**Kick-off memo: motorised lowrider hopper chassis**

A builder who shows custom model cars at club meetings needs a driving chassis to put his own bodies on. It is a lowrider hopper: it drives, steers, raises its tail and throws its nose into the air, all by wireless control. We deliver it without a body. We build one a year.

What it must do:

- From a standstill, throw the front tyres 100 mm clear of the floor, then fall back onto its wheels unaided.
- Raise and lower the tail by at least 25 mm at the rear axle, in 3.5 s or less per stroke, and hold any height with the power off.
- Drive at 0.35 m/s or more on a smooth floor, without pauses, in room air of up to 25 °C.
- Steer at least 20° each way, from lock to lock within 1.5 s.
- Run on 9 V from household cells, which the owner changes without unplugging a wire.
- Stop everything with one switch, and stop by itself when the radio link is lost.

Limits:

- At most 480 mm long and 150 mm wide over everything, leads included, at full steering lock. That is the inside of the display lane.
- At most 600 g ready to run.
- Bodies and spare parts come from the LEGO Technic system, so the chassis must accept them: holes at 8 mm pitch for 4.8 mm pins, and that system's cross axles.

The maker is a small 3D-printing workshop. It makes no moulds, and its prints scatter by about 0.3 mm. One person puts the car together with hand tools, and must be able to replace a broken piece without scrapping its neighbours.

---

**Where the weight has to sit**

The hop decides the layout. With a 252 mm wheelbase, 100 mm under the front tyres means pitching the car about its rear axle by asin(100/252) = 23°. The work depends on how far the mass centre lies ahead of that axle. Too far, and small motors can't throw the nose. Behind it, and the car never comes down.

So the heavy things go behind the rear axle, and the nose is a light truss of perforated beams. The obvious alternative is a hop motor beside the front wheels, with a short linkage. One motor weighs about 31 g. Moved 300 mm forward, it shifts the mass centre of a 490 g car by 31 × 300 / 490 = 19 mm. I keep all four motors at the back and send the hop forward through a shaft and a push rod. I estimate the mass centre at 21 mm ahead of the axle when level, and 3 mm at the top of the hop, at 21° of frame pitch, with the tail raised and the front wheels pressed down.

That margin also picks the cells. Six AA cells would add about 69 g, some 96 mm behind the axle: 6.6 g·m, against the 490 × 3 = 1.5 g·m that brings the nose down. The car would sit on its tail. Six AAA cells give the same 9 V and weigh 69 g in all.

**Winding up a kick**

The mass centre rises by less than 9 mm, so the hop itself costs under 0.49 × 9.81 × 0.009 = 0.043 J. A motor turning a crank directly is the simple way. At 130 rpm and a wheel stroke of 16 mm, though, it moves the wheels at only 8 mm × 14 rad/s = 0.11 m/s. I estimate a hop of 20 mm at most from that.

The motor therefore winds up two silicone bands, and the bands fire. They pull between the lower chord and a 24 mm rocker, stretch by about 18.5 mm and go from 3.6 to 9 N together: 6.3 N × 18.5 mm = 0.12 J. The driven bevel runs loose on the crank's axle and pushes the crank by a dog. Past dead centre the bands snap the crank ahead, within 270° of free play (360° less two dogs of 45°). Winding needs 9 N × 8 mm = 0.07 N·m, and I allow 0.09 for the linkage's angles and friction. The hop motor has 36:1 gearing and a 20:12 bevel pair, and gives 0.18 N·m at the crank when stalled.

From the rocker, a push rod turns two levers, whose drop links press the lower wishbones down. I allow 15 N per drop link at peak. The lever's ball stands on a cone, 7 mm off the lever. The weakest section is the cross-shaped shank at the lever's face, with a section modulus of 7.2 mm³: 15 × 7 / 7.2 = 15 MPa, against the 21 MPa that I allow sintered nylon under repeated load. Landings load this shank too, and its sharp corners add stress; both must be worked out. The wishbone's ball has the same cone and is printed in one with its arm.

**Lifting and driving through one hinge**

The rear axle hangs on a swing arm 92 mm long. A crank with 9 mm throw moves it from 1° to 20° below level, through a bowed link, a lever and a short link on each side. A spur train would need current to hold the height. A one-start worm of 9 mm pitch diameter has a lead angle of atan(1/9) = 6°, below the friction angle of about 10°, so it holds by itself. It costs torque: about a third gets through. With 36:1 from worm to crank, 0.025 N·m becomes 0.3 N·m, and lifting 4.4 N at the axle takes at most about 0.1.

The drive motor could ride on the arm, but its lead would then flex with every stroke. I fix it to the frame and centre a ball-and-pin joint on the hinge line, so the shaft needs no sliding part. At 20° the wheel speed ripples by 6%, which doesn't matter here. Behind the joint, a 16:28 bevel pair turns a differential. The whole train reduces 2.1:1 and gives 190 rpm at the wheels.

Steering also runs through a worm, 8:1, then 12:20 to a long shaft, a 12-tooth pinion and a rack. With a third getting through, the 0.02 N·m at the worm leaves about 15 N at the rack. On a 16 mm steering arm that is 0.24 N·m, ample for a front axle that carries 0.4 N, 13 mm off its kingpins (0.005 N·m).

**One car, no moulds**

A one-piece tub would be stiffer, but one broken eye would scrap it. The frame is made of beams at 8 mm pitch with 4.9 mm holes, held by pins. Most pins and axles, the plain bushes, the joiners and the tyres are catalogue parts; these pins and axles are acetal. The other structural pieces and the module 1 gears are sintered PA12, without draft. Beams lie flat in the bed so that their holes stay round, and printed axles lie down so that bending runs along the layers. Closed shapes open upward to let the powder out. With 0.3 mm of scatter, snap lips, pressed cross holes and printed axles are tried by hand and reprinted if they bind or slip.

The motors are the exception. Each is a size 130 can with two planetary stages of module 0.4, 20.25:1, or 36:1 for the hop. Their teeth are about 0.6 mm thick, too fine for that scatter in powder. Ring gears and sun carriers are therefore printed in a heat-resistant resin that holds its shape to 120 °C. The can reaches about 80 °C at its rated 0.3 A, and plain resin would soften. A thermistor on each can holds 0.3 A up to 85 °C and trips when a stall heats the can further.

**Leads, assembly, cells**

Motors, receiver and battery all sit on the frame, so no lead crosses a moving joint. Current limits protect the gears behind the two worms. Those motors have three-pole plugs, hop and drive have two, and the supply has four, so neither worm motor can be plugged in without a current limit. The two can still be swapped, so one needs another number of poles.

I build the bulkheads with their lengthwise shafts first, then the swing arm, the hop linkage, the nose and the bands. The chords and lift linkage follow from the inside out, then the lift and drive motors. The tail is built aside and pinned on, then come the outer shafts with their motors, and the wheels. To change cells, the owner undoes two captive screws and lifts out a holder whose terminals rest on springs.

**Does it do what was asked?**

- Hop of 100 mm: to be tested with the tail up. The bands store well over twice the lifting work, but friction and the wheels take a share. With the tail fully down it is missed: the skids touch the floor when the front tyres are about 18 mm up, or 34 mm with their wheels drawn up again. The driver must raise the tail first, which takes up to 2.9 s, and the owner's instructions say so. Whether that will do, the buyer has yet to say; if not, the tail must sit higher.
- Falling back: to be tested. By estimate it falls from 100 mm. Tail skids that ended at the lid's lower pegs would land only at 25° of frame pitch, where the car balances to within 2 mm and might stay. Mine reach one hole pitch lower, level with the tail beams, and land at 22°. The front tyres are then 104 mm up with their wheels still pressed down. The mass centre lies 47 mm above the axle, so bare it is still 21 × cos 22° − 47 × sin 22° = 2 mm ahead of it. That is thin: 10 g at the tail would use it up, so nothing may be added there. If the built car has less, the nose needs ballast. A body helps if its own mass centre lies further ahead of the axle than 0.4 times its height above it. The instructions give both limits. The longer skids cost under 2 mm of clearance, and hop height when the tail is down.
- Tail lift: met, 92 × (sin 20° − sin 1°) = 30 mm, for 25 asked. The crank turns 148° one way round between the ends and 212° the other, at 72°/s, so a stroke takes 2.1 or 2.9 s on 9 V, under 3.5 s. Holding without power follows from the worm's lead angle at the friction that I assume; whether hop landings shake it down is to be tested.
- Speed: met, 190 rpm on 43.2 mm tyres is 0.43 m/s, over 0.35. A hard start lifts the light nose: 4.8 N × 21 / 69 = 1.5 N at the tyres is enough, and the drive reaches 4.4 N. The controller must ramp it up.
- Driving without pauses at 25 °C: not shown. The estimated 80 °C is too near the thermistor's 85 °C, so the heating must be worked out; I still want a thermocouple on a can, including one stall.
- Steering: met, asin(6.8/16) = 25° each way (20° asked), and 1.2 s from lock to lock (1.5 s allowed).
- Cells and 9 V: met, 6 × 1.5 V, with no wire on lid or holder.
- Single switch: missed for the hop. It cuts the current to all four motors, but bands that are past dead centre finish their stroke, and wound bands may turn the crank back. The hop crank needs a catch that holds both ways, that a spring closes and that only a hop command opens, so that wound bands can't fire when the power or the link comes back. With the switch off, the owner must unhook wound bands with pliers before he reaches into the nose, and his instructions say that too. Whether it can stop a stroke in full swing has to be tested, and it adds weight. Wireless control, and stopping on a lost link: to be tested, with the same limit; the controller's program isn't in the model yet.
- Size: met, about 425 mm long, counting the steering lead that loops behind the battery box, and 133 mm wide at full lock, within 480 and 150.
- Mass: met by estimate, 490 g of 600; to be weighed.
- Mating with the building system: met in pitch and drawn size (4.9 mm holes for pins, 4.64 mm cross holes for 4.7 mm axles), with hand fitting where a print is tight.
- Replacing one broken piece, and assembly by one person with hand tools: to be tested. The made pieces are held by pins, snaps, press fits and screws, and none is glued.

Three meshes worry me: the 20-tooth gear on the lift worm, the 8-tooth gear on the steering worm and the rack's pinion. If the worms lost nothing, I estimate 34, 60 and 44 MPa in their teeth. With the expected friction it is 11 to 20 MPa, too near 21 for a guess, so the steering's current limit must come down. I inspect those teeth after the first runs.

The model below still lacks the catch, and I won't release it until it has one.

design.py (build123d, millimetres) builds the pieces and their assembly, and ends with product, the parts list, where each made piece names the folder of its shop programs. Its other words: bodies: what moves as one, the first standing still; joins: how the copies of a body hold; joints: a tree, each at 0 in the pose drawn; stops: copies that meet at the end of a range; loops: pins that close a linkage; couples: gears, screws, belts and cables; rolls: how it runs on the floor; springs: their two ends; cables: drawn only; order: each copy with the way it comes from, and how far; show: about six seconds of the product at work; along: threaded on before the wire is fixed; yearly: how many are made in a year; spec: the ratings, loads, sizes and flows of such a product; drives: what moves each axis; balances: it walks, flies, swims or balances. Part 1 of 4:

FILE: design.py
"""Of perforated beams, pins, cross axles and gears.

Chassis coordinates: u rearward along the rails, y across (left is negative), w up.
"""
import math
from collections import defaultdict
from contextlib import contextmanager
from functools import cache

from build123d import *


# The building system: LEGO Technic sizes at every mating face.
# Its catalogue pins, axles, bushes, joiners and tyres are bought; the other elements are printed, tumbled and dyed.
PITCH = 8
WIDE, THIN, HIGH = 7.8, 3.8, 7.4  # beam along its holes, thin beam, beam across
HOLE, SEAT, SEAT_DEEP = 4.9, 6.0, 0.8  # pin hole, and the seat for a pin's lip or collar
LOOSE_HOLE = 5  # where a printed axle runs in a printed piece
GRIP, SHORT_GRIP = WIDE - SEAT_DEEP, THIN - SEAT_DEEP  # length of a hole up to the lip
AXLE, RIB, AXLE_SHORT = 4.7, 1.8, 0.4  # cross axle; it is so much shorter than its holes
CROSS, CROSS_SLOT = 4.64, 1.84  # cross hole: it presses on the tips of the ribs
PIN, SMOOTH_PIN, PIN_BORE, LIP, COLLAR, SLIT = 4.84, 4.72, 3.1, 5.5, 5.8, 1.2
SHORT_LIP, BEAD = 5.3, 5.2  # lower lips, where the slit can't be long
RIDGE = 4.96  # over the ridges of a friction pin, which press in its holes
LEAD_IN, RIB_NOSE = 0.6, 1  # an axle's end, and its ribs there
BUSH, JOINER_WALL = 7.0, 1.6  # the axles in a joiner butt on its wall
STUD, STUD_HIGH = 4.8, 1.8
BALL, NECK, RING, RING_THICK = 5.9, 2.8, 8.6, 3.2  # ball joints
RING_SLIT, RING_LIP, BELT = 0.8, 3.2, 1.4  # a ring springs open; its lips reach so far over the ball's equator
STOUT_RING, STOUT_THICK = 10, 4  # on the lower wishbones, which take the landings
BALL_STAND, STOUT_NECK = 7, 3.2  # the drop links' balls, which pass the hop on
PLATE = 3  # bulkheads
INSIDE_ROUND = 0.7  # in the corners of the cases
PLAY = 0.1  # between a piece and the face of its 8 mm layer

# Gears, module 1
PRESSURE, ADDENDUM, DEDENDUM, BACKLASH = 20, 0.85, 1.1, 0.24
WORM_D, WORM_LONG, WORM_PLAY, WORM_RUN_OUT = 12, 11.8, 0.3, 1.8
NARROW_FACE, BROAD_FACE = 5.8, 6.8

# Wheels: tyre 43.2 x 14
TYRE, TYRE_WIDE, RIM, RIM_BED, DISH, TREAD_BLOCKS = 43.2, 14, 30.8, 28, 24.4, 30
TYRE_STRETCH = 0.8  # the beads are moulded so much smaller than the rim's bed
WHEEL_Y = 53  # half the track
HOP = 100  # under the front tyres

# Layers across the chassis
TOP_RAIL_Y, ARM_Y, CHORD_Y, RAIL_Y, OUTRIGGER_Y, SHAFT_Y = 8, 16, 24, 32, 40, 48
# Levels
CASE_W, CHORD_W, TOP_W, TAIL_W = -16, 16, 24, -20
# Stations
POST_U, BRIDGE_U, STRUT_U, CASE_FRONT_U, CASE_REAR_U, RIB_U, WALL_U = -184, -104, -64, -56, -32, (-16, 0), 72
OUTRIGGER_U, MOTOR_U, TAIL_END_U = (8, 96), 104, 160
KNEE = 6 * PITCH  # straight part of a bent beam


def polar(centre, radius, angle):
    return centre[0] + radius * math.cos(math.radians(angle)), centre[1] + radius * math.sin(math.radians(angle))


def heading(a, b):
    return math.degrees(math.atan2(b[1] - a[1], b[0] - a[0]))


def meet(a, from_a, b, from_b, side):
    """The point at these distances from a and b, left (1) or right (-1) of the line from a to b."""
    span = math.dist(a, b)
    return polar(a, from_a, heading(a, b) + side * math.degrees(math.acos((from_a**2 + span**2 - from_b**2) / (2 * from_a * span))))


# Hop linkage (u, w)
HOP_CRANK, HOP_CRANK_ANGLE, THROW = (CASE_REAR_U, CHORD_W), 50, 8
LEVER, LEVER_LONG, LEVER_ANGLE = (-152, 0), 24, 101
LEVER_LEAN, LEVER_BALL, LEVER_KNEE = 15, 16, 23  # its leg leans forward of the line to its top; the ball and the knee along the leg
ROCKER = (STRUT_U, 0)
LEVER_TOP, ROCKER_TOP = polar(LEVER, LEVER_LONG, LEVER_ANGLE), polar(ROCKER, LEVER_LONG, LEVER_ANGLE)
HOP_PIN = polar(HOP_CRANK, THROW, HOP_CRANK_ANGLE)
CONROD_LONG, CONROD_HUMP = math.dist(ROCKER_TOP, HOP_PIN), (15.2, 4.4)
DOG_ANGLE, DOG_REACH, DOG_HIGH = 45, 6.8, 3  # of each of the two dogs behind the bevel gear
BAND_HOOK, BAND_HOOK_Y, BAND_BUSH_Y, BAND_WIDE, BAND_THICK, GROOVE, HOOK_NECK = (-136, 0), 13.9, 10, 1.6, 2, 5.8, 3.2

# Front suspension and steering
FRONT = (-180, -21.5)
WISHBONE_U, WISHBONE_Y, WISHBONE, KINGPIN = -176, 8, 32, 16
WISHBONE_W = FRONT[1] - KINGPIN / 2, FRONT[1] + KINGPIN / 2
KNUCKLE_Y, STEERING_ARM = WISHBONE_Y + WISHBONE, 16
ARM_NECK = 3.8  # from the steering arm's end to its ball's centre
HORN = (16, 15)  # the drop link's ball: outward and rearward of the lower wishbone's pivot
NOSE_PLATE = 3
NOSE_FRONT_U, NOSE_REAR_U = WISHBONE_U - PITCH / 2 - PLAY, WISHBONE_U + PITCH / 2 + PLAY
STEER_SHAFT = (0, -8)  # y, w
RACK_U, RACK_PITCH_W, RACK_AXLE_W, RACK_HALF, RACK_TRAVEL = -187.5, STEER_SHAFT[1] - 6, -18.8, 11, 6.8
LAY_SHAFT = (7.75, 6)  # y, w: under the steering worm
STEER_WORM_Y, STEER_GEAR_U = 6.1, -46.6
CASE_TIE_Y = 16  # the upright axles through the gear case's front members
BEARING_U = CASE_REAR_U + PITCH  # the L beams that carry the large bevels' axles
WORM_POST = 3.3  # the steering worm's inner bearing, left of the middle
STEER_JOINER_U = -77.6  # the middle of the rearmost of the three

# Swing arm and lift (u, w); s runs along the arm
HINGE, ARM_ANGLE, ARM_LONG = (-16, CASE_W), -20, 92
BRACE_S, DOME_S, STAY_S, HOUSING_PIN_S, LINK_S = 16, 56, 64, 72, 80
REAR = polar(HINGE, ARM_LONG, ARM_ANGLE)
LIFT_CRANK, LIFT_PIVOT = (32, TOP_W), (24, 0)
CRANK_LOBE = (10.6, 67)  # the left crank's second axle end: radius, and angle from its pin
LIFT_THROW, LIFT_LEVER, LIFT_LINK, BOW_LONG, BOW_SAG = 9, 32, 26, 37.7, 6
LINK_FOOT = polar(HINGE, LINK_S, ARM_ANGLE)
LIFT_END = meet(LIFT_PIVOT, LIFT_LEVER, LINK_FOOT, LIFT_LINK, 1)
LIFT_PIN = meet(LIFT_CRANK, LIFT_THROW, LIFT_END, BOW_LONG, -1)
LIFT_TEETH, IDLER_TEETH = 36, 20
LIFT_GEAR_Y, IDLER_WIDE = 28, 9.8  # both gears lie right of the linkage
GEAR_RIM, GEAR_EYES = 13.8, (115, 205, 295)  # inside the large gear's rim; its eyes, from the crank pin
LIFT_SHAFT, LIFT_WORM_D, LIFT_WORM_LONG, WORM_NOSE = (CHORD_Y, 16.5), 9, 13.2, 3.2  # y, w; the worm and its front bearing
LIFT_WORM_RUN_OUT = 3.6  # its long chamfer lets the right bowed link pass
LIFT_WORM_U = WALL_U - WIDE / 2 - 2 * PLAY - LIFT_WORM_LONG / 2
IDLER_RISE, LIFT_CENTRES = LIFT_SHAFT[1] + (LIFT_WORM_D + IDLER_TEETH) / 2 - TOP_W, (LIFT_TEETH + IDLER_TEETH) / 2
LIFT_IDLER = polar(LIFT_CRANK, LIFT_CENTRES, math.degrees(math.asin(IDLER_RISE / LIFT_CENTRES)))
IDLER_EYE_U, GEAR_PLATE_U = (56, 64), (40, 64)  # pins of the gears' two supports

# Wheel drive (y, w)
DRIVE_MOTOR, UPPER_SHAFT, DRIVE_SHAFT, JOINT_SHAFT = (-24, CHORD_W), (-6, 15), (-8, -2.15), (0, CASE_W)
DRIVE_IDLER, STEP_IDLER = meet(UPPER_SHAFT, 10, DRIVE_MOTOR, 16, 1), meet(DRIVE_SHAFT, 12, UPPER_SHAFT, 12, -1)
DRIVE_GEAR_U, DRIVE_JOINER_U, HANGER_U, HANGER_PIN_U = -39, 15, 33, (24, 40)
JOINT_BALL, JOINT_PEG, JOINT_BASE, JOINT_END = 6.4, 2.4, 4.5, 11.9
ARM_AXLE_S = 7.6  # its front end, in the joint's ball
CROWN, FINAL_PINION, MITRE = 28, 16, 12  # teeth in the differential
DRUM, DRUM_BORE, DRUM_HALF, PINION_FRONT = 22.4, 18.8, 9.9, 12.6
TONGUE, TONGUE_THICK = 7.8, 1.5  # on the drum's lid

# Gear motor; z runs forward from its front face, its sole lies toward +x
MOTOR_LONG, MOTOR_HALF, MOTOR_FLAT, MOTOR_WALL = 48, 11.9, 8, 1.3
SOLE_IN, SOLE_OUT, MOTOR_SCREW_Z, MOTOR_STUDS = 10.4, 12.9, -45.5, [(-8, -4), (-8, 4)]
MODULE = 0.4  # two equal planetary stages
GEARING, HOP_GEARING = (12, 15, 42), (9, 18, 45)  # teeth of sun, planet and ring: 20.25 to 1, and 36 to 1 for the hop
ORBIT = MODULE * sum(GEARING[:2]) / 2
PLANET_WIDE, PLANET_BORE, PLANET_PEG, CARRIER, CARRIER_THICK = 2.9, 2.5, 2.3, 14.8, 1.2
STAGE_Z = (-7.9, -12.2)  # front faces of the two carriers
RING_WALL, RING_FLOOR_Z, CAN_Z, RING_PEG = 1.3, -16.6, -18.2, 11.1
CAN, CAN_FLATS, CAN_LONG, CAN_CAP, CAN_BOSS, CAN_SHAFT, CAN_SHAFT_LONG = 20.1, 15.1, 25, 5, 6.1, 2, 5.7  # size 130
PTC, PTC_THICK, PTC_LEGS, PTC_AT = 10.2, 2.4, 5.1, (-1.5, -33)  # an RXEF075 thermistor on the can's flat, at y, z
GEAR_RESIN = "heat-resistant engineering resin, post-cured, HDT 120 C or more at 0.45 MPa"
TERMINAL_Y, CORE, COIL, COIL_R = 6.6, 1.3, (127, -5.6), 8.4  # leads
SCREW, SCREW_PILOT, SCREW_HOLE, SCREW_HEAD = 2.2, 1.7, 2.4, 4.2

# Battery box; x across, y up, z rearward from its studded face
BOX_AT, BOX_WIDE, BOX_HIGH, BOX_LONG, BOX_WALL, BOX_FLOOR = (149, 0.8), 64, 34, 35, 1.5, 1.1
SEAM = [(-8, 24), (0, 28)]  # y, z: the lid's stepped edge
BOX_SCREWS = [(-28.6, 13, SEAM[1][1]), (28.6, -13, SEAM[0][1])]  # on the seam, in opposite corners
BOX_BOSS, INSERT, INSERT_LONG, LID_GRIP, KEEPER = 6.2, 3, 4, 4.4, (4, 0.5)  # M2; the keeper is a washer that holds the screw in the lid
BOX_PIN_U, SKID_U, SKID_W = TAIL_END_U - PITCH, 187.8, (-12, 4)
CELL, CELL_LONG, CELL_MOST, CELL_PITCH = 10.3, 44.3, 10.5, 10.7  # IEC LR03: 43.5 to 44.5 long, up to 10.5 across
HOLDER_END, HOLDER_WALL, HOLDER_WEB, HOLDER_Y, HOLDER_Z = 24, 1.1, 0.9, -4.2, 17.8
FLOOR_SPRING_X, FLOOR_PLATE = -27.9, (4, 6)  # the holder's two terminals land on springs, so that it lifts out free of wires
PARTITION, PARTITION_Y = (40, 1.35), 6.9  # between the cells and the board
SWITCH_BOARD, SWITCH_BOARD_Y = (30, 27, 1.0), 9.7
SWITCH_BOARD_Z = BOX_FLOOR + 0.2 + SWITCH_BOARD[1] / 2
SWITCH_AT, LAMP_X = (4, 3.9), -8  # x, z
WIRE_PADS = {"cells": [(-11, 4.8), (-11, 0.6)], "socket": [(-11, -4.2), (-11, -8.4)]}  # plus and minus, on the board
PLUG_AT, PLUG, PLUG_HIGH = (-16, -8), 15.8, 8.4
SOCKET_AT, SOCKET, SOCKET_POLES = (-16, -4), (9, 3.2), 5  # it stands in the place of two studs
SOCKET_HEAD, SOCKET_KEY = (12.8, 4.4, 3), 1.6  # one corner is cut off, so that the plug goes on one way only

# Receiver; x rearward, z up from the underside of its nose
RECEIVER_AT, RECEIVER_LONG, RECEIVER_WIDE, RECEIVER_HIGH, RECEIVER_WALL = (116.4, -16.4), 48, 39.6, 12, 1.3
BELLY_WIDE, BELLY_DEEP, BELLY_RAMP, RECEIVER_STEP = 33.6, 7.3, (5, 15.6), 1.8  # the ramp's ends, from the front face
RECEIVER_BOSS, RECEIVER_BOSS_AT, LEDGE, LEDGE_LONG = 6.6, (-27, 7), 2.6, 8
RECEIVER_PIN_U, RECEIVER_SCREW_Z, RECEIVER_SCREWS = (112, 128), 1.9, [(-17, -13.5), (-17, 13.5), (18.4, 0)]
BOARD, BOARD_Z, BOARD_HOLE = (44, 36, 1.6), 4.1, 2.5
# JST PH. The supply, the worm motors and the other motors each have their own number of poles, of which the outer two are used
PORTS = {"supply": (-0.3, -1, 4), "hop": (8.8, -1, 2), "steer": (16.8, -1, 3), "drive": (12, 1, 2), "lift": (3, 1, 3)}  # x, side, poles
PORT_ENDS, PORT_HIGH, PORT_DEEP, PORT_PITCH = 1.9, 4.8, 6.25, 2
PORT_Y, PLUG_GRIP = BOARD[1] / 2 - PORT_DEEP, 2.2

LOW, TOP = (Align.CENTER, Align.CENTER, Align.MIN), (Align.CENTER, Align.CENTER, Align.MAX)
CUT = Mode.SUBTRACT


# ---------------------------------------------------------------- features that the elements share
def turned(*profile):
    """A solid of revolution about z from its corners (radius, z)."""
    with BuildPart() as solid:
        with BuildSketch(Plane.XZ):
            Polygon(*profile, align=None)
        revolve(axis=Axis.Z)
    return solid.part


@cache
def pin_hole(width=WIDE, hole=HOLE):
    """Through a beam, with a seat at each end."""
    neck, seat = width / 2 - SEAT_DEEP, hole + SEAT - HOLE
    half = [(hole / 2, neck), (seat / 2, neck), (seat / 2, width / 2 + 1), (0, width / 2 + 1)]
    return turned(*[(r, -z) for r, z in half[::-1]], *half)


@cache
def side_hole(depth, hole=HOLE):
    """A pin hole from a face at z = 0 down to depth, with one seat."""
    seat = hole + SEAT - HOLE
    return turned((0, -depth - 0.2), (hole / 2, -depth - 0.2), (hole / 2, -SEAT_DEEP), (seat / 2, -SEAT_DEEP), (seat / 2, 1), (0, 1))


@cache
def cross(across, rib):
    with BuildSketch() as section:
        Rectangle(across + 1, rib)
        Rectangle(rib, across + 1)
        Circle(across / 2, mode=Mode.INTERSECT)
    return section.sketch


@cache
def cross_hole(length):
    """From z = 0 up."""
    with BuildPart() as core:
        extrude(cross(CROSS, CROSS_SLOT), amount=length)
    return core.part


def cut_cross(*points, length=WIDE + 1, mouths=()):
    """Cross holes along z; at each (z of a face, the way that it looks) of `mouths` they are recessed, as a lead-in."""
    with Locations(*[(x, y, -length / 2) for x, y in points]):
        add(cross_hole(length), mode=CUT)
    for z, way in mouths:
        with Locations(*[Location((x, y, z), (90 - 90 * way, 0, 0)) for x, y in points]):
            add(turned((0, -1.5), (1.1, -1.5), (2.4, -1), (2.55, 0), (0, 0)), mode=CUT)


BOTH_FACES = [(WIDE / 2, 1), (-WIDE / 2, -1)]


def cut_holes(*points, width=WIDE, hole=HOLE):
    with Locations(*points):
        add(pin_hole(width, hole), mode=CUT)


def cut_bearings(*points, width=WIDE, hole=HOLE):
    with Locations(*points):
        Cylinder(hole / 2, width, mode=CUT)


def cut_upright_crosses(*xs):
    """Cross holes along y, through one layer."""
    with Locations(*[Location((x, -PITCH / 2, 0), (-90, 0, 0)) for x in xs]):
        add(cross_hole(PITCH), mode=CUT)


def both_sides(x, *rest):
    return [(-x, *rest), (x, *rest)]


def mirrored(*half):
    """A closed outline from its right half, listed from the bottom up."""
    return [*half, *[(-x, y) for x, y in half[::-1]]]


def facing(x, y, z=0):
    """On a side face at x, with z pointing out of it."""
    return Location((x, y, z), (0, math.copysign(90, x), 0))


def bars(*lines, high=HIGH):
    """The outline of round-ended bars from point to point."""
    with BuildSketch() as outline:
        for a, b in lines:
            with Locations(((a[0] + b[0]) / 2, (a[1] + b[1]) / 2)):
                SlotCenterToCenter(math.dist(a, b), high, rotation=heading(a, b))
    return outline.sketch


def shape(*corners):
    with BuildSketch() as outline:
        Polygon(*corners, align=None)
    face = outline.sketch.face()
    return face if face.normal_at().Z > 0 else -face


def oblong(x0, x1, y0, y1):
    return shape((x0, y0), (x1, y0), (x1, y1), (x0, y1))


def disc(centre, diameter):
    with BuildSketch() as outline:
        with Locations(centre):
            Circle(diameter / 2)
    return outline.sketch


def raised(outline, *heights, at=0, mode=Mode.ADD):
    """The outline at height `at`, drawn up or down by each height."""
    low, high = min(0, *heights), max(0, *heights)
    extrude(Pos(0, 0, at + low) * outline, amount=high - low, dir=(0, 0, 1), mode=mode)


def cut_pockets(*rows, width=WIDE, deep=1.2):
    """The waisted pockets between the holes of a beam; a row is (first hole, angle, holes)."""
    for z in (width / 2 - deep, -width / 2):
        with BuildSketch(Plane.XY.offset(z)) as pockets:
            for start, angle, count in rows:
                with Locations(*[polar(start, (k + 0.5) * PITCH, angle) for k in range(count - 1)]):
                    Rectangle(4, 5, rotation=angle)
            for start, angle, count in rows:
                with Locations(*[polar(start, k * PITCH, angle) for k in range(count)]):
                    Circle(3.65, mode=CUT)
        extrude(pockets.sketch, amount=deep, dir=(0, 0, 1), mode=CUT)


def add_lip(end, across=LIP):
    """In the seat of the layer that ends at z = end: a crescent on each half of a pin that is slit across x."""
    radius = HOLE / 2 - 0.15
    stand = across / 2 - radius
    foot = radius - stand
    with Locations(*both_sides(stand, 0, end)):
        add(turned((0, -SEAT_DEEP), (radius, -SEAT_DEEP), (radius, -0.5), (foot, -PLAY), (0, -PLAY)))


def shank_bar(start, end, shank):
    """A smooth pin's shank, or a friction pin's with its four ridges."""
    with BuildPart() as bar:
        if shank == PIN:
            add(turned((0, 0.8), (PIN / 2 - PLAY, 0.8), (RIDGE / 2, 1.2), (RIDGE / 2, end - 1.3), (PIN / 2 - PLAY, end - 0.9), (0, end - 0.9)))
            Box(4.2, SEAT, end, align=LOW, mode=Mode.INTERSECT)
            Box(2.8, SEAT, end, align=LOW, mode=CUT)
        add(turned((0, start), (shank / 2, start), (shank / 2, end - 0.55), (shank / 2 - 0.3, end - PLAY), (0, end - PLAY)))
    return bar.part


@cache
def peg(length=PITCH):
    """A split pin in one with its piece, along x; its slit is open along z."""
    with BuildPart() as upright:
        add(shank_bar(-0.5, length, PIN))
        add_lip(length)
        with Locations((0, 0, length)):
            Box(1.6, SEAT + 1, 2 * (length - 1), mode=CUT)
    return Plane.YZ * upright.part


@cache
def ball(stem):
    """A ball at the origin on a neck toward -x."""
    with BuildPart() as solid:
        Sphere(BALL / 2)
        Cylinder(NECK / 2, stem, rotation=(0, -90, 0), align=LOW)
    return solid.part


@cache
def ball_seat():
    """The room in a snap ring that is slit toward +x. Two lips hold the ball from above and two, crosswise, from below."""
    radius = BALL / 2 + 0.05
    throat = math.sqrt(radius**2 - BELT**2)
    with BuildPart() as lips:
        with BuildSketch(Plane.XZ):
            with BuildLine():
                RadiusArc((radius, 0), (throat, BELT), -radius)
                Polyline((throat, BELT), (throat + 0.8, BELT + 1), (radius + 1, BELT + 1), (radius + 1, 0), (radius, 0))
            make_face()
        revolve(axis=Axis.Z)
        Box(2 * BALL, RING_LIP, BALL, rotation=(0, 0, 45), mode=Mode.INTERSECT)
    with BuildPart() as room:
        Cylinder(radius - 0.01, PITCH)
        Box(BALL, RING_SLIT, PITCH, align=(Align.MIN, Align.CENTER, Align.CENTER))
        add(lips.part, mode=CUT)
        add(lips.part, rotation=(180, 0, 0), mode=CUT)
    return room.part


# ---------------------------------------------------------------- beams and links
@cache
def beam(holes, width=WIDE, crosses=()):
    with BuildPart() as part:
        raised(bars(((0, 0), ((holes - 1) * PITCH, 0))), width / 2, -width / 2)
        cut_holes(*[(k * PITCH, 0) for k in range(holes) if k not in crosses], width=width)
        if crosses:
            cut_cross(*[(k * PITCH, 0) for k in crosses])
        if width == WIDE:
            cut_pockets(((0, 0), 0, holes))
    return part.part


def make_beam_2():
    return beam(2)


def make_beam_3():
    return beam(3)


def make_beam_5():
    return beam(5)


def make_beam_7():
    return beam(7)


def make_beam_11():
    return beam(11)


def make_beam_13():
    return beam(13)


def make_beam_15():
    return beam(15)


def make_crank():
    return beam(2, THIN, (0,))


def make_right_crank():
    with BuildPart() as part:
        raised(bars(((0, 0), (LIFT_THROW, 0))), THIN / 2, -THIN / 2)
        cut_cross((0, 0), (LIFT_THROW, 0))
    return part.part


def make_left_crank():
    """A cam plate with two axle ends; the head of the crank axle lies flush in it."""
    corners = [(0, 0), (LIFT_THROW, 0), polar((0, 0), *CRANK_LOBE)]
    with BuildPart() as part:
        with BuildSketch():
            Polygon(*corners, align=None)
            offset(amount=HIGH / 2)
        extrude(amount=THIN / 2, both=True)
        cut_cross(*corners)
        with Locations((0, 0, THIN / 2)):
            Cylinder(SEAT / 2, SEAT_DEEP, align=TOP, mode=CUT)
    return part.part


def make_rocker():
    return beam(4, THIN, (0, 3))


def make_skid():
    """The origin is the lid's lower peg. The foot reaches one pitch below it, to land soon after a full hop."""
    with BuildPart() as part:
        raised(bars(((-PITCH, 0), (3 * PITCH, 0))), THIN / 2, -THIN / 2)
        cut_cross(*[(k * PITCH, 0) for k in (0, 2, 3)])
    return part.part


def add_eye(centre, way):
    """Makes a thin piece a whole layer thick round one pin, toward this way along z."""
    raised(disc(centre, HIGH - 2 * PLAY), way * (WIDE - THIN / 2))
    cut_holes((*centre, way * (WIDE - THIN) / 2))


def make_lift_lever():
    with BuildPart() as part:
        raised(bars(((0, 0), (LIFT_LEVER, 0))), THIN / 2, -THIN / 2)
        cut_holes(*[(x, 0) for x in range(PITCH, LIFT_LEVER + 1, PITCH)], width=THIN, hole=LOOSE_HOLE)
        add_eye((0, 0), 1)
    return part.part


def bent_beam(rise, foot):
    """Seven holes, the first a cross hole, then a slotted slope up to one hole, or to two with a foot."""
    knee, heel = (KNEE, 0), (KNEE + 2 * PITCH, rise)
    toe, angle = (heel[0] + PITCH, rise), heading(knee, heel)
    slot = bars((polar(knee, 6.8, angle), polar(heel, -6.8, angle)), high=HOLE)
    with BuildPart() as part:
        raised(bars(((0, 0), knee), (knee, heel), *[(heel, toe)] * foot), WIDE / 2, -WIDE / 2)
        cut_holes(*[(k * PITCH, 0) for k in range(1, 7)], heel, *[toe] * foot)
        cut_cross((0, 0), mouths=BOTH_FACES)
        extrude(slot, amount=WIDE / 2, both=True, mode=CUT)
        cut_pockets(((0, 0), 0, 7))
    return part.part


def make_nose_beam():
    return bent_beam(CHORD_W, False)


def make_case_beam():
    return bent_beam(-CASE_W, True)


def make_tail_beam():
    return bent_beam(-TAIL_W, True)


def make_outrigger():
    with BuildPart() as part:
        raised(bars(((0, 0), (PITCH, 0)), ((0, 0), (0, TOP_W))), WIDE / 2, -WIDE / 2)
        cut_holes((0, 0), (PITCH, 0), (0, CHORD_W))
        cut_cross((0, PITCH), (0, TOP_W), mouths=BOTH_FACES)
        cut_pockets(((0, 0), 90, 4))
    return part.part


def make_crank_bearing():
    """An L beam between side beam and chord; its toe carries the axle of a large bevel."""
    knee, toe = (0, CHORD_W), (-PITCH, CHORD_W)
    with BuildPart() as part:
        raised(bars(((0, 0), knee), (knee, toe)), WIDE / 2, -WIDE / 2)
        cut_holes((0, 0), knee)
        cut_holes(toe, hole=LOOSE_HOLE)
    return part.part


def make_idler_eye():
    """Pinned to the right upper rail, it carries the inner end of the blue gear's axle. The origin is that axle; z points left."""
    pins = [(u - LIFT_IDLER[0], -IDLER_RISE) for u in IDLER_EYE_U]
    deep = LIFT_GEAR_Y + WIDE / 2 - IDLER_WIDE - 2 * PLAY - TOP_RAIL_Y - 0.75 * PITCH
    with BuildPart() as part:
        raised(bars(pins, ((0, 0), (0, -IDLER_RISE))), THIN / 2, -THIN / 2)
        raised(disc((0, 0), HIGH), -deep)
        cut_holes(*pins, width=THIN)
        cut_bearings((0, 0), width=2 * deep)
    return part.part


def make_gear_plate():
    """Stands on the right rail, and carries the outer ends of both lift gears' axles."""
    feet, bearings = [(u, 0) for u in GEAR_PLATE_U], [LIFT_IDLER, LIFT_CRANK]
    with BuildPart() as part:
        with BuildSketch():
            Polygon(*feet, *bearings, align=None)
            offset(amount=HIGH / 2)
        extrude(amount=THIN / 2, both=True)
        with BuildSketch(Plane.XY.offset(-THIN / 2)):  # sunk on the outside, inside a rim
            Polygon(*feet, *bearings, align=None)
            offset(amount=HIGH / 2 - 2)
            with Locations(*feet, *bearings):
                Circle(HIGH / 2 + 1, mode=CUT)
        extrude(amount=THIN / 2, dir=(0, 0, 1), mode=CUT)
        for centres, way in ((feet, -1), (bearings, 1)):
            for centre in centres:
                add_eye(centre, way)
    return part.part


def make_gusset():
    """Ties the lower chord to a strut; the origin is the rocker's pivot."""
    with BuildPart() as part:
        extrude(bars(((-3 * PITCH, 0), (0, 0)), ((0, -PITCH), (0, PITCH))), amount=THIN / 2, both=True)
        extrude(shape((-12, 3), (-12, -3), (-2.4, -10.6), (-2.4, 10.6)), amount=THIN / 2, both=True)
        cut_holes((0, 0), (-PITCH, 0), (0, -PITCH), width=THIN)
        cut_cross((0, PITCH), (-2 * PITCH, 0), (-3 * PITCH, 0))
    return part.part


def make_hop_lever():
    """A bent beam: x runs from its pivot to its top."""
    on_leg = lambda length: polar((0, 0), length, LEVER_LEAN)
    top, knee = (LEVER_LONG, 0), on_leg(LEVER_KNEE)
    with BuildPart() as part:
        raised(bars(((0, 0), knee), (knee, top)), THIN / 2, -THIN / 2)
        cut_holes(on_leg(PITCH), knee, width=THIN)
        cut_cross((0, 0), top, on_leg(LEVER_BALL))
        with Locations(*[(*centre, z) for centre in ((0, 0), top) for z in (-THIN / 2, THIN / 2)]):  # recessed inside the rim
            Cylinder(COLLAR / 2, 1, mode=CUT)
        cut_pockets(((0, 0), LEVER_LEAN, 3), width=THIN, deep=SEAT_DEEP)
    return part.part


def make_connecting_rod():
    end = (CONROD_LONG, 0)
    with BuildPart() as part:
        extrude(bars(((0, 0), CONROD_HUMP), (CONROD_HUMP, end)), amount=THIN / 2, both=True)
        cut_holes((0, 0), polar((0, 0), PITCH, heading((0, 0), CONROD_HUMP)), end, *[polar(CONROD_HUMP, k * PITCH, heading(CONROD_HUMP, end)) for k in (1, 2)], width=THIN)
        cut_cross(CONROD_HUMP)
    return part.part


def make_bowed_link():
    with BuildPart() as part:
        with BuildSketch():
            SlotArc(Edge.make_three_point_arc((0, 0), (BOW_LONG / 2, BOW_SAG), (BOW_LONG, 0)), 4.6)
            with Locations((0, 0), (BOW_LONG, 0)):
                Circle(HIGH / 2)
        extrude(amount=THIN / 2, both=True)
        cut_bearings((0, 0))
        cut_cross((BOW_LONG, 0))
    return part.part


def make_lift_link():
    with BuildPart() as part:
        with BuildSketch():
            Rectangle(LIFT_LINK, 4.6, align=(Align.MIN, Align.CENTER))
            with Locations((0, 0), (LIFT_LINK, 0)):
                Circle(HIGH / 2)
        extrude(amount=THIN / 2, both=True)
        cut_holes((0, 0), width=THIN, hole=LOOSE_HOLE)
        add_eye((LIFT_LINK, 0), -1)
    return part.part


def cross_block(crosses, pegs=0):
    """A bearing along x at the origin, with cross holes along z beside it."""
    with BuildPart() as part:
        for y in crosses:
            raised(disc((0, y), WIDE), WIDE / 2, -WIDE / 2)
        raised(oblong(-HIGH / 2, HIGH / 2, min(*crosses, 0), max(*crosses, 0)), HIGH / 2, -HIGH / 2)
        Cylinder(HIGH / 2 + PLAY, WIDE, rotation=(0, 90, 0))
        if pegs:
            with Locations(*[(WIDE / 2, y) for y in crosses]):
                add(peg(pegs))
            for y in crosses:  # the motor's face stops on these collars
                raised(oblong(pegs - WIDE / 2 - 1.4, pegs - WIDE / 2, y - HIGH / 2, y + HIGH / 2), 2.7, -2.7)
        with Locations(facing(WIDE / 2, 0), facing(-WIDE / 2, 0)):
            add(side_hole(WIDE / 2 - 0.2), mode=CUT)
        cut_cross(*[(0, y) for y in crosses], mouths=BOTH_FACES)
    return part.part


def make_stay_block():
    """A flanged barrel along x, beside a round boss with a cross hole."""
    half, flange = WIDE / 2, 1.2
    ends = [(BUSH / 2, half - flange), (half, half - flange), (half, half), (0, half)]
    with BuildPart() as part:
        add(turned(*[(r, -z) for r, z in ends[::-1]], *ends), rotation=(0, 90, 0))
        raised(disc((0, PITCH), HIGH), half, -half)
        raised(oblong(flange - half, half - flange, 0, PITCH), 2, -2)
        for s in (-1, 1):
            raised(shape((s * half, 1), (s * half, 4), (s * (half - flange), PITCH - 1), (s * (half - flange), 1)), 3, -3)
        add(pin_hole(), rotation=(0, 90, 0), mode=CUT)
        cut_cross((0, PITCH), mouths=BOTH_FACES)
    return part.part


def make_shaft_block():
    return cross_block((-PITCH, PITCH))


def make_motor_block():
    return cross_block((-PITCH, PITCH), MOTOR_U - OUTRIGGER_U[1] + WIDE / 2)


BRACKET_ARM, BRACKET_FRONT = (7.1, 10.9), 12.2  # the arm passes outside the small bevel


def make_bevel_bracket():
    """The origin is the bevels' apex; x runs along the motor's shaft, y outward along the crank shaft."""
    near, far = BRACKET_ARM
    with BuildPart() as part:
        raised(shape((0, near), (BRACKET_FRONT, near), (BRACKET_FRONT, 0), (21, 0), (21, 4), (15, far), (0, far)), HIGH / 2, -HIGH / 2)
        with Locations((0, (near + far) / 2)):
            Cylinder(SEAT / 2 + 1, THIN, rotation=(90, 0, 0))
        add(turned((0, BRACKET_FRONT), (3.9, BRACKET_FRONT), (3.9, 21), (3.6, 24), (0, 24)), rotation=(0, 90, 0))
        with Locations((15.2, 5.6)):
            Cylinder(1.7, WIDE, mode=CUT)
        with Locations(*[Location((x, far, 0), (-90, 0, 0)) for x in (0, PITCH)]):
            add(side_hole(THIN, LOOSE_HOLE), mode=CUT)
        with Locations(facing(24.8, 0)):
            add(side_hole(24.8 - BRACKET_FRONT), mode=CUT)
    return part.part


# ---------------------------------------------------------------- pins, axles, bushes
@cache
def pin_end(length, shank):
    """From the collar to the tip; one that passes several beams has a low bead behind the last but one."""
    beads = range(PITCH, int(length), PITCH)[-1:]
    with BuildPart() as part:
        add(shank_bar(0, length, shank))
        add_lip(length, LIP if length >= PITCH else SHORT_LIP)
        for z in beads:
            add_lip(z, BEAD)
            with Locations((0, 0, z - 1.1)):
                Box(SLIT, SEAT + 1, 6.8, mode=CUT)
        with Locations((0, 0, length)):
            Box(SLIT, SEAT + 1, 2 * (4.5 if beads else min(length - 0.8, 5.5)), mode=CUT)
    return part.part


@cache
def split_pin(up, down, shank=PIN):
    """Its collar lies at z = 0, between two layers; with down = 0 the collar is a head."""
    middle, reach = (up - down) / 2, (up + down) / 2 - PLAY
    with BuildPart() as part:
        add(pin_end(up, shank))
        if down:
            add(pin_end(down, shank), rotation=(180, 0, 0))
        with Locations((0, 0, 0.7)):
            Cylinder(COLLAR / 2, 1.4 if down else 0.75, align=TOP)
        with Locations((0, 0, middle)):
            Cylinder(PIN_BORE / 2, 2 * reach + 2, mode=CUT)
    return part.part


def make_pin():
    return split_pin(PITCH, PITCH)


def make_long_pin():
    return split_pin(2 * PITCH, PITCH)


def make_strut_pin():
    return split_pin(1.5 * PITCH, PITCH)


def make_short_pin():
    return split_pin(PITCH, PITCH / 2)


def make_head_pin():
    return split_pin(3 * PITCH, 0)


def make_smooth_pin():
    """A pivot that is pushed through both its beams from outside."""
    return split_pin(2 * PITCH, 0, SMOOTH_PIN)


def make_crank_pin():
    return split_pin(PITCH / 2, PITCH / 2, SMOOTH_PIN)


@cache
def cross_bar(length):
    """A cross axle from z = 0 to length; at both ends the ribs taper at tip and flank, so that it finds a cross hole within 10 degrees."""
    with BuildPart() as part:
        for plane in (Plane.XZ, Plane.YZ):
            with BuildSketch(plane):
                Polygon(*mirrored((RIB_NOSE / 2, 0), (RIB / 2, LEAD_IN), (RIB / 2, length - LEAD_IN), (RIB_NOSE / 2, length)), align=None)
            extrude(amount=AXLE, both=True)
        add(turned((0, 0), (AXLE / 2 - 0.4, 0), (AXLE / 2, LEAD_IN), (AXLE / 2, length - LEAD_IN), (AXLE / 2 - 0.4, length), (0, length)), mode=Mode.INTERSECT)
    return part.part


def split_end(shank):
    """A collar at z = 0 with one split pin below it."""
    with BuildPart() as part:
        add(pin_end(PITCH, shank), rotation=(180, 0, 0))
        with Locations((0, 0, 0.1)):
            Cylinder(COLLAR / 2, 0.8, align=TOP)
        with Locations((0, 0, -0.9)):
            Cylinder(PIN_BORE / 2, PITCH, align=TOP, mode=CUT)
    return part.part


def make_axle_pin():
    with BuildPart() as part:
        add(split_end(SMOOTH_PIN))
        with Locations((0, 0, -0.7)):
            add(cross_bar(PITCH + 0.6))
    return part.part


def make_hook_pin():
    with BuildPart() as part:
        add(split_end(PIN))
        add(turned((0, 0), (COLLAR / 2, 0), (COLLAR / 2, 0.6), (HOOK_NECK / 2, 0.8), (HOOK_NECK / 2, 4), (0, 4)))
        with Locations((0, 0, 5.6)):
            Sphere(BALL / 2)
            Cylinder(1, BALL + 1, rotation=(90, 0, 0), mode=CUT)
    return part.part


@cache
def coned_ball():
    """A drop link's ball at the origin. Its neck widens from the ball to a foot BALL_STAND below it."""
    top = 0.6 - BALL / 2
    with BuildPart() as part:
        add(ball(BALL_STAND), rotation=(0, -90, 0))
        add(turned((0, -BALL_STAND), (2.7, -BALL_STAND), (2.7, 0.6 - BALL_STAND), (STOUT_NECK / 2, top), (0, top)))
    return part.part


def make_ball_stud():
    """The ball lies at the origin; the shank stands in a cross hole BALL_STAND below it."""
    with BuildPart() as part:
        add(coned_ball())
        with Locations((0, 0, -BALL_STAND - THIN)):
            add(cross_bar(THIN + LEAD_IN))
    return part.part


@cache
def axle(holes):
    with BuildPart() as part:
        with Locations((0, 0, (AXLE_SHORT - holes * PITCH) / 2)):
            add(cross_bar(holes * PITCH - AXLE_SHORT))
    return part.part


def make_half_axle():
    return axle(0.5)


def make_axle_1():
    return axle(1)


def make_axle_2():
    return axle(2)


def make_joint_axle():
    return axle(2.5)


def make_axle_3():
    return axle(3)


def make_axle_4():
    return axle(4)


def make_axle_5():
    return axle(5)


def make_axle_6():
    return axle(6)


def make_axle_7():
    return axle(7)


def make_axle_8():
    return axle(8)


def make_axle_9():
    return axle(9)


def make_axle_10():
    return axle(10)


@cache
def stop_axle(length):
    """The head's top lies at z = 0, the axle below it."""
    with BuildPart() as part:
        with Locations((0, 0, -length)):
            add(cross_bar(length - PLAY))
        Cylinder(COLLAR / 2, SEAT_DEEP, align=TOP)
    return part.part


def make_stub_axle():
    return stop_axle(1.5 * PITCH - 2 * PLAY)


def make_wheel_axle():
    return stop_axle(3 * PITCH - 2 * PLAY)


def make_lift_axle():
    return stop_axle(4 * PITCH - 2 * PLAY)


def make_crank_axle():
    return stop_axle(SHAFT_Y + BRACKET_ARM[1] - PITCH - PLAY)


def make_worm_axle():
    return stop_axle(SHAFT_Y + BRACKET_ARM[1] + WORM_POST)


def sleeve(*half, wall=0):
    """A bush or joiner from one half of its outline (radius, z), with a cross hole from each end up to a wall."""
    with BuildPart() as part:
        end = half[-1][1]
        add(turned((0, -end), *[(r, -z) for r, z in half[::-1]], *half, (0, end)))
        with Locations((0, 0, wall / 2), (0, 0, -wall / 2 - end - 1)):
            add(cross_hole(end + 1), mode=CUT)
    return part.part


def make_bush():
    return sleeve((BUSH / 2 - 0.3, 2.5), (BUSH / 2, 2.7), (BUSH / 2, WIDE / 2))


def make_half_bush():
    return sleeve((GROOVE / 2, 1), (BUSH / 2, 1.2), (BUSH / 2, THIN / 2))


def dog(start):
    """The outline of a dog, from this angle on."""
    with BuildSketch() as outline:
        Polygon((0, 0), polar((0, 0), 2 * DOG_REACH, start), polar((0, 0), 2 * DOG_REACH, start + DOG_ANGLE), align=None)
        Circle(DOG_REACH, mode=Mode.INTERSECT)
    return outline.sketch


def make_dog_bush():
    """Keyed on the hop crank's axle, behind the clutch bevel."""
    with BuildPart() as part:
        Cylinder(BUSH / 2, THIN)
        extrude(dog(-DOG_ANGLE), amount=THIN / 2, both=True)
        cut_cross((0, 0))
    return part.part


def make_joiner_2():
    with BuildPart() as part:
        add(sleeve((HIGH / 2, PITCH - 0.5), (HIGH / 2 - 0.3, PITCH - PLAY), wall=JOINER_WALL))
        with GridLocations(6, 6, 2, 2):  # four flutes
            Box(2, 2, 2 * PITCH, mode=CUT)
    return part.part


def make_joiner_3():
    return sleeve((3.2, 3.5), (HIGH / 2, 5.5), (HIGH / 2, 1.5 * PITCH - 0.5), (HIGH / 2 - 0.3, 1.5 * PITCH - PLAY), wall=JOINER_WALL)


# ---------------------------------------------------------------- gears
def half_tooth(count, radius, backlash):
    """Half the angle (radians) that an involute tooth of module 1 covers at this radius."""
    alpha = math.radians(PRESSURE)
    here = math.acos(min(1, count / 2 * math.cos(alpha) / radius))
    return (math.pi - backlash) / (2 * count) + math.tan(alpha) - alpha - math.tan(here) + here


def toothed(count, form, point, addendum=ADDENDUM, dedendum=DEDENDUM, backlash=BACKLASH):
    """A ring of teeth, the first on +x, shaped as on a spur gear of `form` teeth; point(radius, degrees) lays them out."""
    tip, root = form / 2 + addendum, form / 2 - dedendum
    foot = max(root, form / 2 * math.cos(math.radians(PRESSURE)))
    at = lambda k, side, radius: point(radius, 360 * k / count + side * math.degrees(half_tooth(form, radius, backlash)) * form / count)
    edges = []
    for k in range(count):
        for side in (-1, 1):
            edges.append(Edge.make_three_point_arc(*[at(k, side, radius) for radius in (foot, (foot + tip) / 2, tip)]))
            if root < foot:
                edges.append(Edge.make_line(at(k, side, root), at(k, side, foot)))
        edges += [Edge.make_line(at(k, -1, tip), at(k, 1, tip)), Edge.make_line(at(k, 1, root), at(k + 1, -1, root))]
    face = Face(Wire(edges))
    return face if face.normal_at().Z > 0 else -face


def spur_teeth(count, module=1, **form):
    return toothed(count, count, lambda radius, angle: polar((0, 0), radius * module, angle), **form)


def spur(count, face, hub, web=0, holes=None):
    with BuildPart() as part:
        extrude(spur_teeth(count), amount=face / 2, both=True)
        if web:
            with Locations((0, 0, web / 2), Location((0, 0, -web / 2), (180, 0, 0))):
                add(turned((BUSH / 2, 0), (count / 2 - 2.6, 0), (count / 2 - 2.4, face / 2), (BUSH / 2 - 0.1, face / 2)), mode=CUT)
        if hub > face:
            Cylinder(BUSH / 2 - 0.2, hub)
        if holes:
            with PolarLocations(holes[0], 4, 45):
                Cylinder(holes[1] / 2, hub, mode=CUT)
        cut_cross((0, 0), length=hub + 1)
    return part.part


def make_gear_8():
    return spur(8, NARROW_FACE, NARROW_FACE)


def make_gear_12():
    return spur(12, BROAD_FACE, BROAD_FACE)


def make_gear_16():
    return spur(16, NARROW_FACE, NARROW_FACE, web=1.8)


def make_gear_20():
    return spur(20, BROAD_FACE, BROAD_FACE, web=1.8)


def make_broad_gear_20():
    return spur(IDLER_TEETH, IDLER_WIDE, IDLER_WIDE, web=THIN)


def make_gear_24():
    return spur(24, THIN, NARROW_FACE, web=1.6, holes=(6.4, 4))

def make_gear_36():
    """An open wheel on two spokes. The right crank's pin is keyed in it at +x."""
    tip, eyes = LIFT_TEETH / 2 + ADDENDUM, [polar((0, 0), LIFT_THROW, angle) for angle in GEAR_EYES]
    rim = [(tip + 0.2, WIDE / 2 - 1.2), (tip - 2, WIDE / 2), (GEAR_RIM + 0.6, WIDE / 2), (GEAR_RIM, WIDE / 2 - 0.6)]  # the teeth are bevelled on both sides
    with BuildPart() as part:
        extrude(spur_teeth(LIFT_TEETH), amount=WIDE / 2, both=True)
        add(turned(*[(r, -z) for r, z in rim[::-1]], *rim), mode=Mode.INTERSECT)
        with BuildSketch():
            Rectangle(2 * GEAR_RIM + 1, 4.6, rotation=GEAR_EYES[0])
        extrude(amount=THIN / 2, both=True)
        with BuildSketch():
            Circle(6)
            with Locations((LIFT_THROW, 0), *eyes):
                Circle(PITCH / 2 + 0.2)
        extrude(amount=WIDE / 2, both=True)
        cut_holes(*eyes)
        cut_cross((0, 0), (LIFT_THROW, 0))
    return part.part


def bevel_sizes(count, mate):
    """Outside radius, and how far the front, the teeth's disc and the back lie from the apex."""
    outside = lambda a, b: a / 2 + ADDENDUM * b / math.hypot(a, b)
    back = mate / 2 + 2 - PLAY
    return outside(count, mate), back - THIN, outside(mate, count) + 0.3, back


def bevel(count, mate, keyed=True):
    """The apex lies at the origin, the gear below it."""
    cone, slant = math.atan2(count, mate), math.hypot(count, mate) / 2
    form = count / math.cos(cone)
    radius, front, floor, back = bevel_sizes(count, mate)
    level = lambda z: Pos(0, 0, -z) * toothed(count, form, lambda r, angle: polar((0, 0), z * math.tan(cone + math.atan((r - form / 2) / slant)), angle))
    with BuildPart() as part:
        loft([level(front), level(floor)], ruled=True)
        Cylinder(radius, 2 * back, mode=Mode.INTERSECT)
        with Locations((0, 0, -floor)):
            Cylinder(radius, back - floor, align=TOP)
        if keyed:
            cut_cross((0, 0), length=2 * back + 1)
    return part.part


def make_bevel_12():
    return bevel(12, 20)


def make_bevel_20():
    return bevel(20, 12)


def make_bevel_16():
    """The final drive's pinion; its front is cut back to clear the differential's drum."""
    with BuildPart() as part:
        add(bevel(FINAL_PINION, CROWN))
        Cylinder(FINAL_PINION, PINION_FRONT, align=TOP, mode=CUT)
    return part.part


MITRE_SEAT, MITRE_BACK = PITCH, 4.3  # the faces that the mitre gears bear on, from their apex; the radius of their backs


def make_mitre_gear():
    back = bevel_sizes(MITRE, MITRE)[3]
    with BuildPart() as part:
        add(bevel(MITRE, MITRE))
        add(turned((0, -back), (MITRE_BACK, -back), (MITRE_BACK + back, 0), (0, 0)), mode=Mode.INTERSECT)
    return part.part


def drum_end(radius):
    """The differential's floor or lid, below the origin: a bearing for a half shaft, and a cone that centres its mitre gear."""
    foot, ridge = MITRE_BACK + 0.3, 0.9
    cone = [(foot + 2.4, -MITRE_SEAT), (foot + 2.1, ridge - MITRE_SEAT), (foot + ridge, ridge - MITRE_SEAT), (foot, -MITRE_SEAT)]
    return turned((HOLE / 2, -DRUM_HALF), (radius, -DRUM_HALF), (radius, -MITRE_SEAT - 0.5), (radius - 0.3, -MITRE_SEAT), *cone, (HOLE / 2, -MITRE_SEAT))


def make_differential():
    """The crown wheel with its drum; z is the axle, and the spider's axle crosses it along x."""
    bore = DRUM_BORE / 2
    with BuildPart() as room:
        Cylinder(bore, 2 * MITRE_SEAT)
        Box(2 * MITRE_SEAT, DRUM, DRUM, mode=Mode.INTERSECT)  # leaves two pads, on which the lid stops
    with BuildPart() as part:
        add(bevel(CROWN, FINAL_PINION, keyed=False))
        Cylinder(DRUM / 2, 2 * DRUM_HALF)
        add(room.part, mode=CUT)
        with Locations((0, 0, MITRE_SEAT)):
            Cylinder(bore, THIN, align=LOW, mode=CUT)
        with Locations((0, 0, -TONGUE / 2 - 3 * PLAY)):  # grooves for the lid's tongues
            Box(2 * (MITRE_SEAT + TONGUE_THICK) + 3 * PLAY, TONGUE + 3 * PLAY, DRUM, align=LOW, mode=CUT)
        add(drum_end(MITRE_SEAT - 0.5))
        Cylinder(HOLE / 2, 2 * DRUM, mode=CUT)
        Cylinder(HOLE / 2, 2 * DRUM, rotation=(0, 90, 0), mode=CUT)
    return part.part


def make_differential_lid():
    """The spider's axle passes through both its tongues, and locks it in the drum."""
    with BuildPart() as part:
        add(drum_end(DRUM_BORE / 2 + 0.04))
        with Locations(*both_sides(MITRE_SEAT + TONGUE_THICK / 2, 0, -DRUM_HALF)):
            Box(TONGUE_THICK, TONGUE, DRUM_HALF + TONGUE / 2, align=LOW)
        Cylinder(HOLE / 2, 2 * DRUM, rotation=(0, 90, 0), mode=CUT)
    return part.part


CLUTCH_HUB = BRACKET_ARM[0] - 2 * PLAY  # its end, at the bracket's arm


def make_clutch_bevel():
    """Runs loose on the hop crank's axle. Its dog pushes the crank to dead centre; from there the bands snap the crank ahead of it."""
    _, front, _, back = bevel_sizes(20, 12)
    with BuildPart() as part:
        add(bevel(20, 12, keyed=False))
        raised(disc((0, 0), HIGH), front + CLUTCH_HUB, at=-front)
        with BuildSketch(Plane.XY.offset(-back)):
            add(dog(0))
            Circle(BUSH / 2 + 3 * PLAY, mode=CUT)
        extrude(amount=-DOG_HIGH)
        cut_bearings((0, 0, (CLUTCH_HUB - back) / 2), width=CLUTCH_HUB + back, hole=LOOSE_HOLE)
    return part.part


def worm(diameter, length, run_out):
    """One right-hand start; the groove crosses +x at z = 0."""
    lead, tip, root = math.pi, diameter / 2 + ADDENDUM, diameter / 2 - DEDENDUM
    half = lambda radius: (lead / 2 + WORM_PLAY) / 2 + (radius - diameter / 2) * math.tan(math.radians(PRESSURE))
    with BuildPart() as groove:
        with BuildSketch(Plane.XZ):
            Polygon((root, -half(root)), (tip + 0.2, -half(tip + 0.2)), (tip + 0.2, half(tip + 0.2)), (root, half(root)), align=None)
        sweep(path=Helix(lead, lead, diameter / 2, mode=Mode.PRIVATE), is_frenet=True)
    with BuildPart() as part:
        half_body = [(tip, length / 2 - run_out), (root - 0.1, length / 2), (0, length / 2)]  # the thread runs out in a chamfer
        add(turned(*[(r, -z) for r, z in half_body[::-1]], *half_body), rotation=(0, 0, 37))
        for k in range(-3, 3):
            with Locations((0, 0, k * lead)):
                add(groove.part, mode=CUT)
        cut_cross((0, 0), length=length + 1)
    return part.part


def make_worm():
    return worm(WORM_D, WORM_LONG, WORM_RUN_OUT)


def make_lift_worm():
    return worm(LIFT_WORM_D, LIFT_WORM_LONG, LIFT_WORM_RUN_OUT)


def make_rack():
    """x across the car, y rearward, z up from the track rods' level."""
    pitch_z, half = RACK_PITCH_W - FRONT[1], lambda z: (math.pi + BACKLASH) / 4 + z * math.tan(math.radians(PRESSURE))
    gap = shape((-half(-DEDENDUM), -DEDENDUM), (half(-DEDENDUM), -DEDENDUM), (half(1), 1), (-half(1), 1))
    reach = RACK_U - FRONT[0] + STEERING_ARM
    with BuildPart() as part:
        raised(oblong(-RACK_HALF, RACK_HALF, -HIGH / 2, HIGH / 2), pitch_z + ADDENDUM, -2.6)
        for k in range(-3, 4):
            extrude(Pos(k * math.pi, 0, pitch_z) * Rot(90, 0, 0) * gap, amount=HIGH, both=True, mode=CUT)
        with Locations(*[Location((x, -reach, 0), (90, 0, 0)) for x in (-WISHBONE_Y, WISHBONE_Y)]):  # a stub and collar for each track rod
            with Locations((0, 0, HIGH / 2 - 0.8 - reach)):
                add(cross_bar(reach - HIGH / 2 + 0.8 + RING_THICK / 2 + 2 * PLAY + THIN))
            with Locations((0, 0, -RING_THICK / 2 - 2 * PLAY)):
                Cylinder(3.1, 1, align=TOP)
        with Locations(Location((-RACK_HALF - 1, 0, RACK_AXLE_W - FRONT[1]), (0, 90, 0))):
            add(cross_hole(2 * RACK_HALF + 2), mode=CUT)
    return part.part


def make_joint_cup():
    """Half of the drive's ball-and-pin joint: its centre is the origin, its hub lies along +z, its slots on x."""
    bore = JOINT_BALL / 2 + 0.15
    with BuildPart() as part:
        add(turned((bore + 0.5, -2), (bore + 1.5, -2), (bore + 1.5, JOINT_BASE + 0.4), (BUSH / 2, JOINT_BASE + 2), (BUSH / 2, JOINT_END), (0, JOINT_END), (0, JOINT_BASE), (bore - 1, JOINT_BASE), (bore, JOINT_BASE - 1), (bore, -1)))
        with Locations((0, 0, JOINT_BASE - 0.8)):
            Box(12, JOINT_PEG + 0.4, 8, align=TOP, mode=CUT)
        with Locations((0, 0, JOINT_BASE + 1)):
            add(cross_hole(PITCH), mode=CUT)
    return part.part


def make_joint_ball():
    """The other half; its two pegs run in the cup's slots."""
    with BuildPart() as part:
        Sphere(JOINT_BALL / 2)
        add(turned((0, 0), (1.6, 0), (1.6, JOINT_BASE - 0.4), (BUSH / 2 - 0.4, JOINT_BASE + 0.6), (BUSH / 2, JOINT_BASE + 2), (BUSH / 2, JOINT_END), (0, JOINT_END)))
        Cylinder(JOINT_PEG / 2, JOINT_BALL + 3.2, rotation=(0, 90, 0))
        with Locations((0, 0, ARM_AXLE_S - PLAY)):
            add(cross_hole(PITCH), mode=CUT)
    return part.part


# ---------------------------------------------------------------- bulkheads: x across the car, y up, z rearward
EDGE = CHORD_Y - PITCH / 2 - PLAY  # a lug's face under the chords and side beams
RAIL_EDGE = RAIL_Y - PITCH / 2 - PLAY


LUGS = {  # face, height and length of each hole across
    "rib": [*both_sides(EDGE, 0, GRIP), *both_sides(EDGE, CHORD_W, GRIP), *both_sides(WIDE / 2, TOP_W, WIDE / 2)],
    "wall": [*both_sides(RAIL_EDGE, 0, GRIP), *both_sides(WIDE / 2, TOP_W, WIDE / 2), *both_sides(WIDE / 2, TOP_W + PITCH, WIDE / 2)],
    "bridge": both_sides(EDGE, CHORD_W, SHORT_GRIP),
}
BRIDGE_PINS, POST_PINS = both_sides(2 * PITCH, 30.5), both_sides(PITCH, PITCH)
MOTOR_PINS = {name: [(y + k * PITCH, w) for k in (-1, 1)] for name, (y, w) in (("lift", LIFT_SHAFT), ("drive", DRIVE_MOTOR))}


def bulkhead(outline, lugs, bearings=(), pins=(), blocks=(), openings=()):
    """A plate with bearings and pin holes along the car, and lugs with pin holes across it."""
    with BuildPart() as part:
        extrude(shape(*outline), amount=PLATE / 2, both=True)
        for block in blocks:
            raised(block, WIDE / 2, -WIDE / 2)
        for x, y, depth in lugs:
            ends = (-abs(x), abs(x)) if depth == abs(x) else sorted((x, x - math.copysign(depth, x)))
            if x > 0 or depth < -x:
                raised(oblong(*ends, y - HIGH / 2, y + HIGH / 2), WIDE / 2, -WIDE / 2)
        for centre in (*bearings, *pins):
            if not any(block.is_inside((*centre, 0)) for outline in blocks for block in outline.faces()):
                raised(disc(centre, HIGH), WIDE / 2, -WIDE / 2)
        for x, y, depth in lugs:
            with Locations(facing(x, y)):
                add(side_hole(depth), mode=CUT)
            if depth == GRIP:  # room for the pin's lip
                with Locations((x - math.copysign(depth + 0.55, x), y)):
                    Box(1.3, SEAT, PLATE, mode=CUT)
        if bearings:
            cut_bearings(*bearings)
        if pins:
            cut_holes(*pins)
        for x, y, diameter in openings:
            with Locations((x, y)):
                Cylinder(diameter / 2, PLATE, mode=CUT)
    return part.part


LAY_BOSS = LAY_SHAFT[0], LAY_SHAFT[1] - PITCH  # under the gear case's top member


def make_case_tie():
    """A cross member of the gear case, with a peg for each side beam and a saddle for the lay shaft's boss."""
    with BuildPart() as part:
        Box(2 * EDGE, WIDE, WIDE)
        fillet(part.edges().filter_by(Axis.X), 1.5)
        with Locations(*[Location((s * EDGE, 0), 90 - 90 * s) for s in (-1, 1)]):
            add(peg())
        cut_holes((-PITCH, 0), (0, 0))
        cut_bearings(LAY_SHAFT, hole=WIDE)
        cut_upright_crosses(-CASE_TIE_Y, CASE_TIE_Y)
    return part.part


def case_member(bearing, holes):
    """A round-ended cross member of the gear case, threaded on the two upright axles."""
    with BuildPart() as part:
        raised(bars(both_sides(CASE_TIE_Y, 0), high=WIDE), WIDE / 2, -WIDE / 2)
        raised(disc(bearing, HIGH), WIDE / 2, -WIDE / 2)
        cut_holes(*[(x, 0) for x in holes])
        cut_bearings(bearing)
        cut_upright_crosses(-CASE_TIE_Y, CASE_TIE_Y)
    return part.part


def make_steering_bearing():
    return case_member((0, 0), (-PITCH, PITCH))


def make_lay_bearing():
    return case_member(LAY_BOSS, (-PITCH, 0))


def make_case_rear():
    """The bearing block between the gear case's two uprights; its post is the steering worm's second bearing and thrust face."""
    edge, low, top = ARM_Y - PITCH / 2 - PLAY, CASE_W - HIGH / 2, CHORD_W + WIDE / 2
    with BuildPart() as part:
        with BuildSketch():
            Polygon((-edge, low), (edge, low), (edge, HIGH / 2 - PITCH), (4, HIGH / 2 - PITCH), (0, 0.9), (0, top), (-WORM_POST, top), (-WORM_POST, 1.6), (-edge, 1.6), align=None)
        extrude(amount=WIDE / 2, both=True)
        cut_bearings(DRIVE_SHAFT)
        cut_bearings(JOINT_SHAFT, hole=LOOSE_HOLE)
        for w in (CASE_W, CASE_W + PITCH):
            with Locations(facing(-edge, w), facing(edge, w)):
                add(side_hole(GRIP), mode=CUT)
            with Locations(*both_sides(edge - GRIP - 0.55, w)):  # room for the pin's lip
                Box(1.3, SEAT, WIDE, mode=CUT)
        with Locations(facing(1, CHORD_W)):
            Cylinder(LOOSE_HOLE / 2, WORM_POST + 1.5, align=TOP, mode=CUT)
    return part.part


def make_rib():
    outline = mirrored((EDGE - 0.5, -6.2), (EDGE - 0.5, CHORD_W + 3.2), (3.4, CHORD_W + 4), (3.4, TOP_W))
    flanks = [oblong(*sorted((s * (EDGE - PLATE), s * EDGE)), HIGH / 2, CHORD_W - HIGH / 2) for s in (-1, 1)]
    return bulkhead(outline, LUGS["rib"], [LAY_SHAFT, DRIVE_SHAFT, UPPER_SHAFT], blocks=flanks, openings=[(-6, 6.5, 6), (5.5, 14.5, HOLE), (1, -1, HOLE)])
